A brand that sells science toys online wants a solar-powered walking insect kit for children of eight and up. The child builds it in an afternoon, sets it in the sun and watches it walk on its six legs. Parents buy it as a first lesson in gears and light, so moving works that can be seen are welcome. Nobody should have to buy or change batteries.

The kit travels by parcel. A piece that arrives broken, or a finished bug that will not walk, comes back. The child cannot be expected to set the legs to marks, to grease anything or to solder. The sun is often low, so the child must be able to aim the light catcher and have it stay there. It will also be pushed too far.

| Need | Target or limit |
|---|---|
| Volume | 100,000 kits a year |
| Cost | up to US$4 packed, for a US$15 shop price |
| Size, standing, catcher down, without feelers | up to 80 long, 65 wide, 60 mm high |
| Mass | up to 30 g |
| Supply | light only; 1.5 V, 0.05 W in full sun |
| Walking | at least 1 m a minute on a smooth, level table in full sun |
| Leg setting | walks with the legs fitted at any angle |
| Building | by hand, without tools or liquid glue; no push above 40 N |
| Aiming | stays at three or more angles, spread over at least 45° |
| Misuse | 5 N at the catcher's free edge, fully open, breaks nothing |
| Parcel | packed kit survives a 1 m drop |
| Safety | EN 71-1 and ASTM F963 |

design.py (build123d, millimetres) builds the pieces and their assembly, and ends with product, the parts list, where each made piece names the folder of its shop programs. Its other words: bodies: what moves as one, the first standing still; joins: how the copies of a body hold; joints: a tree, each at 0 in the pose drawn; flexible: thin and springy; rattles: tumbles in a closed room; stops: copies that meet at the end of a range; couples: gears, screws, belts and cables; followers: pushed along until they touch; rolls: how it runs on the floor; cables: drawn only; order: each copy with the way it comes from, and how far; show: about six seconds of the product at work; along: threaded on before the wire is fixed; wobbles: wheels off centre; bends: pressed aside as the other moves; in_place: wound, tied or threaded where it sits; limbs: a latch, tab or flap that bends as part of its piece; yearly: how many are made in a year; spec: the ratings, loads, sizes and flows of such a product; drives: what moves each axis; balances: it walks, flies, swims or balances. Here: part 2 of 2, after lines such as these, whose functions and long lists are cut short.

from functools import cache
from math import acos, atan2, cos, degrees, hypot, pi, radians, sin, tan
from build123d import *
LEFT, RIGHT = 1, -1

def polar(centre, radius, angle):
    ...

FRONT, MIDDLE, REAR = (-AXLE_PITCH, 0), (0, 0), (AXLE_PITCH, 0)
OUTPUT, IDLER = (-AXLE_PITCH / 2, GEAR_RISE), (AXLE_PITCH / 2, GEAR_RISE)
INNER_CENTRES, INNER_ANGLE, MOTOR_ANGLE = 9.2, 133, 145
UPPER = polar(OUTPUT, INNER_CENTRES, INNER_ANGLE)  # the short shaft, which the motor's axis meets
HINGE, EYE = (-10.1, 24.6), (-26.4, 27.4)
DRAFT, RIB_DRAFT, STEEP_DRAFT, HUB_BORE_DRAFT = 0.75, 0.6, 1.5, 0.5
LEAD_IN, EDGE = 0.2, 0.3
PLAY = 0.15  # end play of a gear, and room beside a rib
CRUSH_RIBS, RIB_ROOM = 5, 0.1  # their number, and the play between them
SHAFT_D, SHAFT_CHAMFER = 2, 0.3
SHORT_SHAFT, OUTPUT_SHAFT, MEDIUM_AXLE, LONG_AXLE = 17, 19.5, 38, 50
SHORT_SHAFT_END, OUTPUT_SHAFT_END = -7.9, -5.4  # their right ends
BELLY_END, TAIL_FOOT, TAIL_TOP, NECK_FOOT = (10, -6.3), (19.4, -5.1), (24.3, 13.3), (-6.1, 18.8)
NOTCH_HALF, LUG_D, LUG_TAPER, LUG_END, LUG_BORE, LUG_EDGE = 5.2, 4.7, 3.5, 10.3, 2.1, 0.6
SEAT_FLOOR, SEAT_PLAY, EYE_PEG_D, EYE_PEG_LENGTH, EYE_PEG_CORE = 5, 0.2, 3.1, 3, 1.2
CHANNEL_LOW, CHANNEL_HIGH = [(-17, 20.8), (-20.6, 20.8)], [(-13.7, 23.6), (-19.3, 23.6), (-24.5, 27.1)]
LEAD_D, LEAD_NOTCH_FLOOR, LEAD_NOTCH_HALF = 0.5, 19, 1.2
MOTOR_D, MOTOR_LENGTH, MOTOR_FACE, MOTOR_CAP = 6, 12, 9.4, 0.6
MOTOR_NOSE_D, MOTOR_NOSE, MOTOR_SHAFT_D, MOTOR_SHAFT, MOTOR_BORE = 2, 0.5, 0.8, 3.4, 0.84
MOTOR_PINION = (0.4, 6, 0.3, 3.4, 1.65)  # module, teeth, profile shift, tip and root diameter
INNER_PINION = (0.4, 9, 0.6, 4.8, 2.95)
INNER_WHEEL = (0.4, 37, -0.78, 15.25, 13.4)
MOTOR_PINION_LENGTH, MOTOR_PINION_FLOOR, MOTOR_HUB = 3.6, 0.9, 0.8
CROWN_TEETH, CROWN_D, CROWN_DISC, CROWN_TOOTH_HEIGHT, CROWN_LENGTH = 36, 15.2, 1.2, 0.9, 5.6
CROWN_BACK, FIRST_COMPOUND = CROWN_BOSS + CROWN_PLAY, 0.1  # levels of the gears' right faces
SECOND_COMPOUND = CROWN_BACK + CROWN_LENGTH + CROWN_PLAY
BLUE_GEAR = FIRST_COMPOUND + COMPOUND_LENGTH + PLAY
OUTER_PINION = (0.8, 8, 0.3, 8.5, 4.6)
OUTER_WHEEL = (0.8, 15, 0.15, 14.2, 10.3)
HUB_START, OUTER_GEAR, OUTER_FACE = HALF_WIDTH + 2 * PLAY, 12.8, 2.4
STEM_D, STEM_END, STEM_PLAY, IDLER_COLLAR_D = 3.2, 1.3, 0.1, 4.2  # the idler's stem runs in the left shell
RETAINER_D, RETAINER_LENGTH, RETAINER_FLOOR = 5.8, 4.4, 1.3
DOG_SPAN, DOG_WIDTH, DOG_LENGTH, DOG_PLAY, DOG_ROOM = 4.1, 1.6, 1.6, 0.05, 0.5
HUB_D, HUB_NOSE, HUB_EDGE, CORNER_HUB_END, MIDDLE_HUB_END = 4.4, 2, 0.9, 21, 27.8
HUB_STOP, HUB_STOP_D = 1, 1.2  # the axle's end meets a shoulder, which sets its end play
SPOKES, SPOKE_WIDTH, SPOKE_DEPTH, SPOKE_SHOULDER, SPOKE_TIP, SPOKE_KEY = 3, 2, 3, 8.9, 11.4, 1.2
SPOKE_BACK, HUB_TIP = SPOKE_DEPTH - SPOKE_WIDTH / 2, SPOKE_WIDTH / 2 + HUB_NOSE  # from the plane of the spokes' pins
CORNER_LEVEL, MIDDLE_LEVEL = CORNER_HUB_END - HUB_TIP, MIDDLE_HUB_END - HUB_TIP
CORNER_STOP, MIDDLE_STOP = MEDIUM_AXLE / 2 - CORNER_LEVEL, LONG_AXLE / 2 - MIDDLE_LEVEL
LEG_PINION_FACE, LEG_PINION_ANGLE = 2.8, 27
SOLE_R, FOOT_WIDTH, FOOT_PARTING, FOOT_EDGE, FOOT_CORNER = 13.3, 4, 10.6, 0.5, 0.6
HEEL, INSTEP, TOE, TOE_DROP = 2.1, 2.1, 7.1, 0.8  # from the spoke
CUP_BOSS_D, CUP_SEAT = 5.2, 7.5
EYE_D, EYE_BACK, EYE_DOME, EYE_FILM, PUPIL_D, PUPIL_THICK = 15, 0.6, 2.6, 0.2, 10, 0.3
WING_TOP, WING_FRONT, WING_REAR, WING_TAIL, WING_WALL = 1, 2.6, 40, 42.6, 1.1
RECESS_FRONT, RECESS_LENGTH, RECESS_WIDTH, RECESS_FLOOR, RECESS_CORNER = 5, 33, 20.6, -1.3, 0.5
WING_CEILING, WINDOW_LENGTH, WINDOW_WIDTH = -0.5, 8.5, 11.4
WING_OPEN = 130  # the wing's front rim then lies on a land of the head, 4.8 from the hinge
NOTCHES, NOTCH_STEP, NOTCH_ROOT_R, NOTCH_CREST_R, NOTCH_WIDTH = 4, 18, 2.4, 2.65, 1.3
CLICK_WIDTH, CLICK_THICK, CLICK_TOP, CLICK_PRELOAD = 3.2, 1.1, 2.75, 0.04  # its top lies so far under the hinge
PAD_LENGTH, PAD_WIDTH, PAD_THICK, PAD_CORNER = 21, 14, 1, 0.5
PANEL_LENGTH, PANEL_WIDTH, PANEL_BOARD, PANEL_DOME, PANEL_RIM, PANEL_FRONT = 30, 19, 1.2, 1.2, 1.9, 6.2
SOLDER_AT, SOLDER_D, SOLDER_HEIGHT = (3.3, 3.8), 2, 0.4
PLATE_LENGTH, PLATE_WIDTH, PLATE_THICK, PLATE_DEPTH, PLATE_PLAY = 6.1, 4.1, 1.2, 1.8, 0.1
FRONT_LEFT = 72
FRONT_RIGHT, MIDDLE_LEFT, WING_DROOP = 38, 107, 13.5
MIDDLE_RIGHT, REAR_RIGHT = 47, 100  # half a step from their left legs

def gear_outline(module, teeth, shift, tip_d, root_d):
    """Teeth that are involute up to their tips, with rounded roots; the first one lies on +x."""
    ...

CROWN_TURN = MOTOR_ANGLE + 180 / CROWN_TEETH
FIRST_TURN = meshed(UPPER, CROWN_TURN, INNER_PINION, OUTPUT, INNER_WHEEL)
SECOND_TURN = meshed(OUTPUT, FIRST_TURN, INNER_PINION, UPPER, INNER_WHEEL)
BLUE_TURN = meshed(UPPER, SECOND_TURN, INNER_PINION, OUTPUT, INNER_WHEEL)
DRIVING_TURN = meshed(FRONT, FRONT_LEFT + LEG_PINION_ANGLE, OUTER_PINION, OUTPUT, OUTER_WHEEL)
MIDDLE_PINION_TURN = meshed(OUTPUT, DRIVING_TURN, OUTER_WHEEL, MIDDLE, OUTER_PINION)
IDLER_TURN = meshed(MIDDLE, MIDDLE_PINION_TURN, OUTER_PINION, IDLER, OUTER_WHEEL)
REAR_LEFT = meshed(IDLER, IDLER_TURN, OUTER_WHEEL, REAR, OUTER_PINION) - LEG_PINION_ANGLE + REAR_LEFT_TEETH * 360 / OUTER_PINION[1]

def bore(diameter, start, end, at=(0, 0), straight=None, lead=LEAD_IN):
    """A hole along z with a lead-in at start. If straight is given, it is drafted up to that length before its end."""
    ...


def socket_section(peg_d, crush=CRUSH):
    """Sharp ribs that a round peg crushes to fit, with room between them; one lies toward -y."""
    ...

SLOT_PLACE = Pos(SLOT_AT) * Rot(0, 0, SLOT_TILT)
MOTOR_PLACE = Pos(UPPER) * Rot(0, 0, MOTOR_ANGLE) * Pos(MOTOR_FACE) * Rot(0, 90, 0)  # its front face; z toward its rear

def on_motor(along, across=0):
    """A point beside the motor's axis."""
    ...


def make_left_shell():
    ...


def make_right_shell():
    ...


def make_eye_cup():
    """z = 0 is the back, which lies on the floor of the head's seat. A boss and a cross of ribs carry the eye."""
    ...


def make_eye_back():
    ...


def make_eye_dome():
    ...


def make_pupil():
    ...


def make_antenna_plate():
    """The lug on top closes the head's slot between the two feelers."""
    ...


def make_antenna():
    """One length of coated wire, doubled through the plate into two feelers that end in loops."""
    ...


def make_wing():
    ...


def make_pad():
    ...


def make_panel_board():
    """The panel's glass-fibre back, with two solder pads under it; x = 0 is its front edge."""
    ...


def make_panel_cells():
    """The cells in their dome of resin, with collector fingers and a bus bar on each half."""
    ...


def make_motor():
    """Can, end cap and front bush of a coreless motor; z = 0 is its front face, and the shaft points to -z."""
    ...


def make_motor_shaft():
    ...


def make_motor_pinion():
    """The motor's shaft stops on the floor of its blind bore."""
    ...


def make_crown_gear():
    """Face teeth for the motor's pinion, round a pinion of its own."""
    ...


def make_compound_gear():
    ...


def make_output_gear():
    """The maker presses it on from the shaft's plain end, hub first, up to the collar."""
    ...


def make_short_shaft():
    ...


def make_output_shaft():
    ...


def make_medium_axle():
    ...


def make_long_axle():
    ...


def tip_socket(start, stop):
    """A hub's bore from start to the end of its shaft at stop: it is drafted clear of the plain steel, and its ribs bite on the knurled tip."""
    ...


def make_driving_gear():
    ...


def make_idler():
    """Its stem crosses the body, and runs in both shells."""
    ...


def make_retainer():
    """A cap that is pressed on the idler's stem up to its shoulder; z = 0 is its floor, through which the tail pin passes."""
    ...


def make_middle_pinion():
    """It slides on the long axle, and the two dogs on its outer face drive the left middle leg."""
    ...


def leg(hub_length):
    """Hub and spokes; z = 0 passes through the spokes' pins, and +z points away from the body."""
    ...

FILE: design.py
def hub_bore(start, stop):
    """A seat for the axle from start to the shoulder at stop, and the open end beyond it."""
    with BuildPart() as hole:
        Cylinder(HUB_STOP_D / 2, 2 * HUB_TIP)
        add([tip_socket(start, stop), bore(SHAFT_D, HUB_TIP, stop + HUB_STOP, lead=LEAD_IN / 4)])
    return hole.part


def make_corner_leg():
    with BuildPart() as part:
        add(leg(CORNER_HUB_END - HUB_START))
        with BuildSketch(Plane.XY.offset(-SPOKE_BACK)):
            add(gear_outline(*OUTER_PINION), rotation=LEG_PINION_ANGLE)
        extrude(amount=-LEG_PINION_FACE)
        add(hub_bore(HUB_START - CORNER_LEVEL, CORNER_STOP), mode=Mode.SUBTRACT)
    return part.part


def make_right_middle_leg():
    with BuildPart() as part:
        add(leg(MIDDLE_HUB_END - HUB_START))
        add(hub_bore(HUB_START - MIDDLE_LEVEL, MIDDLE_STOP), mode=Mode.SUBTRACT)
    return part.part


def make_left_middle_leg():
    """Its hub is shorter by the middle pinion, and is slotted for that pinion's dogs."""
    length = MIDDLE_HUB_END - OUTER_GEAR - OUTER_FACE
    with BuildPart() as part:
        add(leg(length))
        with BuildSketch(Plane.XY.offset(HUB_TIP - length)):
            Rectangle(2 * HUB_D, DOG_WIDTH + 2 * DOG_PLAY, rotation=MIDDLE_PINION_TURN - MIDDLE_LEFT)
        extrude(amount=DOG_LENGTH + DOG_ROOM, mode=Mode.SUBTRACT)
        add(hub_bore(HUB_TIP - length, MIDDLE_STOP), mode=Mode.SUBTRACT)
    return part.part


def foot(side):
    """The toe points to +x and the sole to +z; z = 0 is the parting. The keyhole socket opens toward the body."""
    underside, land = SPOKE_SHOULDER - FOOT_PARTING, -0.05
    with BuildPart() as part:
        with BuildSketch() as plan:
            with Locations(((TOE - HEEL) / 2, 0)):
                RectangleRounded(TOE + HEEL, FOOT_WIDTH, FOOT_CORNER)
        extrude(amount=FOOT_WIDTH, taper=DRAFT)
        with Locations(Pos(Z=-FOOT_PARTING) * Rot(90, 0, -90)):  # the sole is an arc about the axle
            Cylinder(SOLE_R, 2 * FOOT_WIDTH, mode=Mode.INTERSECT)
        fillet(part.faces().sort_by(Axis.Z)[-1].edges(), FOOT_EDGE)
        extrude(plan.sketch, amount=underside, taper=DRAFT)
        with BuildSketch(Plane.XZ):  # the hook under the toe
            with BuildLine():
                tip, ball, instep = (TOE + PLAY / 3, land), (TOE - TOE_DROP, -TOE_DROP), (INSTEP - FOOT_CORNER - PLAY, land)
                Polyline(instep, (instep[0], underside), (2 * TOE, underside), (2 * TOE, land), tip)
                Spline(tip, ball, instep, tangents=[(-0.2, -1), (-1, 0)])
            make_face()
        extrude(amount=FOOT_WIDTH, both=True, mode=Mode.SUBTRACT)
        with BuildSketch():  # the block that takes the spoke
            with Locations(((INSTEP - HEEL) / 2, 0)):
                RectangleRounded(INSTEP + HEEL, FOOT_WIDTH, FOOT_CORNER)
        extrude(amount=underside, taper=DRAFT)
        fillet(part.faces().sort_by(Axis.Z)[0].edges(), LEAD_IN)
        with BuildSketch(Plane.XY.offset(underside)):
            add(socket_section(SPOKE_WIDTH), rotation=90 + 90 * side)
            Rectangle(SPOKE_KEY + RIB_ROOM, FOOT_WIDTH, rotation=90 + 90 * side, align=(Align.CENTER, Align.MAX))
        extrude(amount=SPOKE_TIP - SPOKE_SHOULDER + PLAY, mode=Mode.SUBTRACT)
    return part.part


def make_left_foot():
    return foot(LEFT)


def make_right_foot():
    return foot(RIGHT)


# ---------------------------------------------------------------- places

SIDE = Pos(Z=SOLE_R) * Rot(90, 0, 0)  # the head points to -x, and the left flank to -y
WING_PLACE = Pos(HINGE[0], 0, SOLE_R + HINGE[1]) * Rot(0, WING_DROOP, 0)
PANEL_PLACE = WING_PLACE * Pos(PANEL_FRONT, 0, RECESS_FLOOR + PAD_THICK)
PLATE_PLACE = SIDE * SLOT_PLACE * Rot(-90, 0, 0) * Pos(Z=-PLATE_DEPTH - PLATE_THICK)
MOTOR_FRONT = SIDE * MOTOR_PLACE


def on_axis(centre, level, turn=0, side=LEFT):
    """A place on a cross axis; on the right side, +z of the piece points to the right."""
    return SIDE * Pos(*centre, side * level) * Rot(0, 0, turn) * Rot(90 - 90 * side, 0, 0)


CORNER_LEGS = [(FRONT, FRONT_LEFT, LEFT), (FRONT, FRONT_RIGHT, RIGHT), (REAR, REAR_LEFT, LEFT), (REAR, REAR_RIGHT, RIGHT)]


def feet(side, front, middle, rear):
    """The nine feet of one side; the toe of the uppermost one points to the tail."""
    legs = [(FRONT, CORNER_LEVEL, front), (MIDDLE, MIDDLE_LEVEL, middle), (REAR, CORNER_LEVEL, rear)]
    return [on_axis(at, side * level, turn + k * 360 / SPOKES - 90) * Pos(Y=FOOT_PARTING) * Rot(-90, 0, 0) for at, level, turn in legs for k in range(SPOKES)]


# ---------------------------------------------------------------- joints, leads and assembly steps

TEAL, YELLOW = "#00a3b4 plastic", "#ffc800 plastic"


def made(folder, material, finish):
    return {"folder": folder, "material": material, "finish": finish}


def world(at, level=0):
    """A point of the side frame, in the product's frame."""
    return list((SIDE * Pos(*at, level)).position)


def heading(angle):
    return [cos(radians(angle)), 0, sin(radians(angle))]


def hinge(name, at, **more):
    return {"name": name, "type": "hinge", "on": "body", "moves": name, "at": world(at), "axis": TO_LEFT, **more}


def couple(follows, drive, ratio, follower, driver):
    return {"follows": follows, "drive": drive, "ratio": ratio, "between": [follower, driver]}


def put(*copies, way=None, travel=12):
    return {"put": list(copies), **({"from": way, "travel": travel} if way else {})}


def shoes(hand, axle):
    """The three feet of a leg; the axles count from the front."""
    return [f"{hand} foot-{SPOKES * axle + k + 1}" for k in range(SPOKES)]


def leg_steps(leg_copy, hand, axle, turn, shaft):
    """Three feet are pushed on a leg; a left leg takes its axle, and the middle one its pinion; then it goes to the body."""
    steps = [put(leg_copy), *(put(copy, way=heading(turn + k * 360 / SPOKES), travel=4) for k, copy in enumerate(shoes(hand, axle)))]
    if hand == "Left":
        steps.append(put(shaft, way=TO_RIGHT, travel=16))
    if leg_copy == "Left middle leg-1":
        steps.append(put("Middle pinion-1", way=TO_RIGHT, travel=45))
    way, travel = (TO_LEFT, 45) if hand == "Left" else (TO_RIGHT, 16)
    return [{"group": leg_copy.lower(), "steps": steps}, put("@" + leg_copy.lower(), way=way, travel=travel)]


def lead(side, finish):
    """From the motor's rear over the gears, under the click spring, out of the neck, and in a loop of slack to a pad of the panel."""
    level, rear, turn = side * LEAD_D * 0.7, MOTOR_FACE + MOTOR_LENGTH, 3.7 * LEAD_D
    channel, under_click = (CHANNEL_LOW[0][1] + CHANNEL_HIGH[0][1]) / 2, CLICK_TOP + CLICK_THICK + 1.5 * LEAD_D
    pad_x, pad_y, loop = PANEL_FRONT + SOLDER_AT[0], -side * SOLDER_AT[1], PANEL_FRONT + WINDOW_LENGTH - 2 * LEAD_D

    def on_wing(x, y, z, way):
        return ["wing", list((WING_PLACE * Pos(x, y, z)).position), list((Rot(0, WING_DROOP, 0) * Pos(*way)).position)]

    return {"d": LEAD_D, "finish": finish, "through": [
        ["body", world(on_motor(rear), level), heading(MOTOR_ANGLE)],
        ["body", world(on_motor(rear + turn, turn), level), heading(MOTOR_ANGLE - 90)],
        ["body", world(on_motor(rear, 2 * turn), level), heading(MOTOR_ANGLE - 180)],
        ["body", world((CHANNEL_HIGH[1][0], channel), level), heading(0)],
        ["body", world((CHANNEL_LOW[0][0], channel), level), heading(-10)],
        ["body", world(polar(HINGE, under_click, -90 - WING_DROOP), level), heading(-WING_DROOP)],
        ["body", world((NECK_FOOT[0], LEAD_NOTCH_FLOOR + LEAD_D), level), heading(-5)],
        on_wing(loop - turn, -level, RECESS_FLOOR - WING_WALL, (1, 0, 0.1)),
        on_wing(loop, (pad_y - level) / 2, RECESS_FLOOR - LEAD_D, (0, -side, 0.2)),
        on_wing(loop - turn, pad_y, RECESS_FLOOR, (-1, 0, 0.2)),
        on_wing(pad_x, pad_y, RECESS_FLOOR + PAD_THICK - SOLDER_HEIGHT, (-1, 0, 0.2)),
    ]}


TO_LEFT, TO_RIGHT = [0, -1, 0], [0, 1, 0]
WING_UP = heading(90 - WING_DROOP)
WING_RANGE = [-1.3, WING_OPEN]
CLICK_MIDDLE = polar(HINGE, CLICK_TOP + CLICK_THICK / 2, -90 - WING_DROOP)
CLICK_BOX = [[CLICK_MIDDLE[0] + way * (CLICK_WIDTH / 2 + 2 * LEAD_IN), CLICK_MIDDLE[1] + way * CLICK_THICK, way * (NOTCH_HALF - PLAY)] for way in (-1, 1)]
INNER_RATIO, OUTER_RATIO = INNER_WHEEL[1] / INNER_PINION[1], OUTER_WHEEL[1] / OUTER_PINION[1]
LEGS = [  # copy, its feet, its axle's number, its angle and its axle
    ("Corner leg-1", "Left", 0, FRONT_LEFT, "Medium axle-1"), ("Corner leg-2", "Right", 0, FRONT_RIGHT, "Medium axle-1"),
    ("Corner leg-3", "Left", 2, REAR_LEFT, "Medium axle-2"), ("Corner leg-4", "Right", 2, REAR_RIGHT, "Medium axle-2"),
    ("Left middle leg-1", "Left", 1, MIDDLE_LEFT, "Long axle-1"), ("Right middle leg-1", "Right", 1, MIDDLE_RIGHT, "Long axle-1"),
]
AXLES = ["front axle", "middle axle", "rear axle"]


if __name__ == "__main__":
    corner_leg, left_foot, right_foot, medium_axle, compound_gear = make_corner_leg(), make_left_foot(), make_right_foot(), make_medium_axle(), make_compound_gear()
    eye_cup, eye_back, eye_dome, pupil = make_eye_cup(), make_eye_back(), make_eye_dome(), make_pupil()
    eye_face = SEAT_FLOOR + CUP_SEAT + EYE_BACK
    pupil_at = polar(EYE, (EYE_D - PUPIL_D) / 2 - 1.5 * EYE_FILM, -90)

    assembly = Compound(children=[
        SIDE * make_right_shell(),  # Right shell-1
        SIDE * make_left_shell(),  # Left shell-1
        PLATE_PLACE * make_antenna_plate(),  # Antenna plate-1
        PLATE_PLACE * make_antenna(),  # Antenna-1
        *[on_axis(EYE, SEAT_FLOOR, 0, side) * eye_cup for side in (LEFT, RIGHT)],  # Eye cup
        *[on_axis(EYE, SEAT_FLOOR + CUP_SEAT, 0, side) * eye_back for side in (LEFT, RIGHT)],  # Eye back
        *[on_axis(EYE, eye_face, 0, side) * eye_dome for side in (LEFT, RIGHT)],  # Eye dome
        *[on_axis(pupil_at, eye_face, 0, side) * pupil for side in (LEFT, RIGHT)],  # Pupil
        WING_PLACE * make_wing(),  # Wing-1
        PANEL_PLACE * Pos(PANEL_LENGTH - PAD_LENGTH / 2, 0, -PAD_THICK) * make_pad(),  # Pad-1
        PANEL_PLACE * make_panel_board(),  # Panel board-1
        PANEL_PLACE * Pos(Z=PANEL_BOARD) * make_panel_cells(),  # Panel cells-1
        MOTOR_FRONT * make_motor(),  # Motor-1
        MOTOR_FRONT * make_motor_shaft(),  # Motor shaft-1
        MOTOR_FRONT * Pos(Z=-MOTOR_SHAFT - MOTOR_PINION_FLOOR) * make_motor_pinion(),  # Motor pinion-1
        on_axis(UPPER, SHORT_SHAFT_END) * make_short_shaft(),  # Short shaft-1
        on_axis(UPPER, CROWN_BACK, CROWN_TURN) * make_crown_gear(),  # Crown gear-1
        on_axis(OUTPUT, FIRST_COMPOUND, FIRST_TURN) * compound_gear,  # Compound gear-1
        on_axis(UPPER, SECOND_COMPOUND, SECOND_TURN) * compound_gear,  # Compound gear-2
        on_axis(OUTPUT, BLUE_GEAR, BLUE_TURN) * make_output_gear(),  # Output gear-1
        on_axis(OUTPUT, OUTPUT_SHAFT_END) * make_output_shaft(),  # Output shaft-1
        on_axis(OUTPUT, OUTER_GEAR, DRIVING_TURN) * make_driving_gear(),  # Driving gear-1
        on_axis(MIDDLE, OUTER_GEAR, MIDDLE_PINION_TURN) * make_middle_pinion(),  # Middle pinion-1
        on_axis(IDLER, OUTER_GEAR, IDLER_TURN) * make_idler(),  # Idler-1
        on_axis(IDLER, STEM_END - RETAINER_FLOOR) * make_retainer(),  # Retainer-1
        *[on_axis(at, -MEDIUM_AXLE / 2) * medium_axle for at in (FRONT, REAR)],  # Medium axle
        on_axis(MIDDLE, -LONG_AXLE / 2) * make_long_axle(),  # Long axle-1
        *[on_axis(at, CORNER_LEVEL, turn, side) * corner_leg for at, turn, side in CORNER_LEGS],  # Corner leg
        on_axis(MIDDLE, MIDDLE_LEVEL, MIDDLE_LEFT) * make_left_middle_leg(),  # Left middle leg-1
        on_axis(MIDDLE, MIDDLE_LEVEL, MIDDLE_RIGHT, RIGHT) * make_right_middle_leg(),  # Right middle leg-1
        *[place * left_foot for place in feet(LEFT, FRONT_LEFT, MIDDLE_LEFT, REAR_LEFT)],  # Left foot
        *[place * right_foot for place in feet(RIGHT, FRONT_RIGHT, MIDDLE_RIGHT, REAR_RIGHT)],  # Right foot
    ])

product = {
    "name": "Solar-powered walking insect kit",
    "yearly": 100000,
    "pieces": {
        "Right shell": made("right_shell", "ABS", TEAL),
        "Left shell": made("left_shell", "ABS", TEAL),
        "Antenna plate": made("antenna_plate", "ABS", TEAL),
        "Corner leg": made("corner_leg", "ABS", TEAL),
        "Left middle leg": made("left_middle_leg", "ABS", TEAL),
        "Right middle leg": made("right_middle_leg", "ABS", TEAL),
        "Eye cup": made("eye_cup", "ABS", YELLOW),
        "Wing": made("wing", "ABS", YELLOW),
        "Driving gear": made("driving_gear", "ABS", YELLOW),
        "Idler": made("idler", "ABS", YELLOW),
        "Retainer": made("retainer", "ABS", YELLOW),
        "Middle pinion": made("middle_pinion", "ABS", YELLOW),
        "Left foot": made("left_foot", "ABS", YELLOW),
        "Right foot": made("right_foot", "ABS", YELLOW),
        "Motor pinion": made("motor_pinion", "acetal (POM)", "white plastic"),
        "Crown gear": made("crown_gear", "acetal (POM)", "#b01820 plastic"),
        "Compound gear": made("compound_gear", "acetal (POM)", "#ff8018 plastic"),
        "Output gear": made("output_gear", "acetal (POM)", "#1545b8 plastic"),
        "Short shaft": made("short_shaft", "cold-heading steel C10C", "nickel"),
        "Output shaft": made("output_shaft", "cold-heading steel C10C", "nickel"),
        "Medium axle": made("medium_axle", "cold-heading steel C10C", "nickel"),
        "Long axle": made("long_axle", "cold-heading steel C10C", "nickel"),
        "Antenna": {"bought": "green coated steel wire 0.4 mm, 260 long", "finish": "#2f9e55 plastic", "material": "steel", "grams": 0.19, "flexible": True},
        "Pad": made("pad", "foam", "white foam"),
        "Motor": {"bought": "coreless motor 6 x 12, 1.5 V 0.05 W", "finish": "nickel", "material": "steel", "grams": 1.5},
        "Motor shaft": {"bought": "coreless motor 6 x 12, 1.5 V 0.05 W", "finish": "steel", "material": "steel", "grams": 0.06},
        "Panel board": {"bought": "solar panel 30 x 19, 1.5 V 35 mA", "finish": "#8a8088 plastic", "material": "FR4", "grams": 1.6},
        "Panel cells": {"bought": "solar panel 30 x 19, 1.5 V 35 mA", "finish": "#14101e plastic", "material": "epoxy", "grams": 1},
        "Eye back": {"bought": "googly eye 15 mm, self-adhesive", "finish": "white plastic", "material": "PVC", "grams": 0.14},
        "Eye dome": {"bought": "googly eye 15 mm, self-adhesive", "finish": "clear", "material": "PET", "grams": 0.05},
        "Pupil": {"bought": "googly eye 15 mm, self-adhesive", "finish": "black plastic", "material": "PVC", "grams": 0.03, "rattles": True},
    },
    "bodies": {
        "body": ["Right shell-1", "Left shell-1"],
        "wing": ["Wing-1", "Pad-1", "Panel board-1", "Panel cells-1"],
        "motor": ["Motor shaft-1", "Motor pinion-1"],
        "crown gear": ["Crown gear-1"],
        "first compound": ["Compound gear-1"],
        "second compound": ["Compound gear-2"],
        "output shaft": ["Output shaft-1", "Output gear-1", "Driving gear-1"],
        "idler": ["Idler-1", "Retainer-1"],
        "front axle": ["Medium axle-1", "Corner leg-1", "Corner leg-2", *shoes("Left", 0), *shoes("Right", 0)],
        "middle axle": ["Long axle-1", "Middle pinion-1", "Left middle leg-1", "Right middle leg-1", *shoes("Left", 1), *shoes("Right", 1)],
        "rear axle": ["Medium axle-2", "Corner leg-3", "Corner leg-4", *shoes("Left", 2), *shoes("Right", 2)],
    },
    "joins": [
        ["Left shell-1", "Right shell-1", "press"],
        ["Eye cup-1", "Left shell-1", "press"], ["Eye cup-2", "Right shell-1", "press"],
        ["Eye back-1", "Eye cup-1", "glue"], ["Eye back-2", "Eye cup-2", "glue"],  # eyes and pad are self-adhesive
        ["Pad-1", "Wing-1", "glue"], ["Panel board-1", "Pad-1", "glue"],
        ["Panel cells-1", "Panel board-1", "glue"],  # potted on the board by the panel's maker
        ["Motor pinion-1", "Motor shaft-1", "press"],
        ["Output gear-1", "Output shaft-1", "press"], ["Driving gear-1", "Output shaft-1", "press"],
        ["Retainer-1", "Idler-1", "press"],
        *[[copy, shaft, "press"] for copy, _, _, _, shaft in LEGS],
        *[[shoe, copy, "press"] for copy, hand, axle, _, _ in LEGS for shoe in shoes(hand, axle)],
    ],
    "joints": [
        hinge("middle axle", MIDDLE), hinge("front axle", FRONT), hinge("rear axle", REAR),
        hinge("idler", IDLER), hinge("output shaft", OUTPUT),
        hinge("second compound", UPPER), hinge("first compound", OUTPUT), hinge("crown gear", UPPER),
        hinge("motor", on_motor(MOTOR_FACE), axis=heading(MOTOR_ANGLE)),
        hinge("wing", HINGE, range=WING_RANGE, holds_by=["click spring", "Wing-1"]),  # the click spring catches in its notches
    ],
    "limbs": [{"name": "click spring", "of": "Right shell-1", "box": CLICK_BOX, "at": world(CLICK_MIDDLE, -NOTCH_HALF), "axis": heading(-WING_DROOP), "range": [0, 3]}],
    "followers": [{"joint": "click spring", "between": ["click spring", "Wing-1"], "toward": -1}],
    "bends": [["Antenna-1", "Wing-1"]],  # past upright, the wing presses the feelers aside
    "stops": [{"joint": "wing", "at": end, "between": ["Wing-1", "Right shell-1"]} for end in WING_RANGE],  # both shells meet it alike
    "couples": [  # the motor drives, with 222 turns to one of the legs; the train is counted from the middle axle
        couple("output shaft", "middle axle", -1 / OUTER_RATIO, "Driving gear-1", "Middle pinion-1"),
        couple("front axle", "output shaft", -OUTER_RATIO, "Corner leg-1", "Driving gear-1"),
        couple("idler", "middle axle", -1 / OUTER_RATIO, "Idler-1", "Middle pinion-1"),
        couple("rear axle", "idler", -OUTER_RATIO, "Corner leg-3", "Idler-1"),
        couple("second compound", "output shaft", -INNER_RATIO, "Compound gear-2", "Output gear-1"),
        couple("first compound", "second compound", -INNER_RATIO, "Compound gear-1", "Compound gear-2"),
        couple("crown gear", "first compound", -INNER_RATIO, "Crown gear-1", "Compound gear-1"),
        couple("motor", "crown gear", CROWN_TEETH / MOTOR_PINION[1], "Motor pinion-1", "Crown gear-1"),
    ],
    # The motor gives 0.04 mN m at 4,000 rpm on 26 mA, and 0.058 on the panel's full current. Dry, the inner train passes on
    # half; output shaft, outer meshes and axle bearings pass 0.67 to the front and middle axles and, through the idler, 0.43
    # to the rear one. With the load shared that is 0.28 in all, or 2.5 mN m and 3.6 in full sun, for the three axles together.
    "drives": [{"joint": "middle axle", "by": ["Motor-1", "Motor shaft-1"], "rated": 0.0025, "peak": 0.0036, "speed": 108}],
    "rolls": {"along": [-1, 0, 0], "driven_by": "middle axle", "wobbles": True,
              "wheels": [[name, *shoes(hand, axle)] for axle, name in enumerate(AXLES) for hand in ("Left", "Right")]},
    "balances": True,  # it walks and lifts its feet, but also stands without power
    # Supply: the solar panel, 1.5 V and 35 mA in full sun. Its only load is the motor, wired straight to the panel's
    # two pads by the red (+) and the black (-) lead. There is no switch, driver or sensor: shade stops the bug.
    "cables": [lead(LEFT, "red plastic"), lead(RIGHT, "black plastic")],
    "order": [  # motor and panel come wired together, and the motor first passes through the wing's window
        put("Right shell-1"),
        {"group": "feelers", "steps": [put("Antenna plate-1"), {"put": ["Antenna-1"], "in_place": "threaded"}]},  # comes ready threaded in the kit
        put("@feelers", way=TO_LEFT),
        put("Short shaft-1", way=TO_LEFT, travel=20),
        put("Crown gear-1", way=TO_LEFT, travel=20),
        {"group": "motor", "steps": [put("Motor-1", "Motor shaft-1"), put("Motor pinion-1", way=heading(MOTOR_ANGLE - 180), travel=6)]},
        put("@motor", way=TO_LEFT),
        put("Compound gear-1", way=TO_LEFT),
        put("Compound gear-2", way=TO_LEFT),
        {"group": "output", "steps": [put("Output shaft-1"), put("Output gear-1", way=TO_RIGHT, travel=15)]},  # comes ready pressed in the kit
        put("@output", way=TO_LEFT, travel=20),
        {"group": "wing", "steps": [put("Wing-1"), put("Pad-1", way=WING_UP, travel=6), put("Panel board-1", "Panel cells-1", way=WING_UP, travel=6)]},
        put("@wing", way=TO_LEFT, travel=30),
        {"group": "left half", "steps": [put("Left shell-1"), put("Idler-1", way=TO_LEFT, travel=22), put("Retainer-1", way=TO_RIGHT, travel=15)]},
        put("@left half", way=TO_LEFT, travel=20),
        put("Driving gear-1", way=TO_LEFT, travel=6),
        # Each left leg is pressed on its axle aside, and slides into mesh freely; then the right leg is pressed on.
        *[step for copy, hand, axle, turn, shaft in LEGS for step in leg_steps(copy, hand, axle, turn, shaft)],
        put("Eye cup-1", way=TO_LEFT, travel=8), put("Eye cup-2", way=TO_RIGHT, travel=8),
        put("Eye back-1", "Pupil-1", "Eye dome-1", way=TO_LEFT, travel=6), put("Eye back-2", "Pupil-2", "Eye dome-2", way=TO_RIGHT, travel=6),
    ],
    "show": [
        {"move": {"wing": (NOTCHES - 1) * NOTCH_STEP}, "seconds": 0.8},
        {"move": {"wing": NOTCH_STEP}, "seconds": 0.6},
        {"move": {"middle axle": 420}, "seconds": 4, "steady": True},
        {"move": {"wing": 0}, "seconds": 0.6},
    ],
    "spec": {"size": [70, None, None], "grams": 29, "volts": 1.5, "watts": 0.05},
}
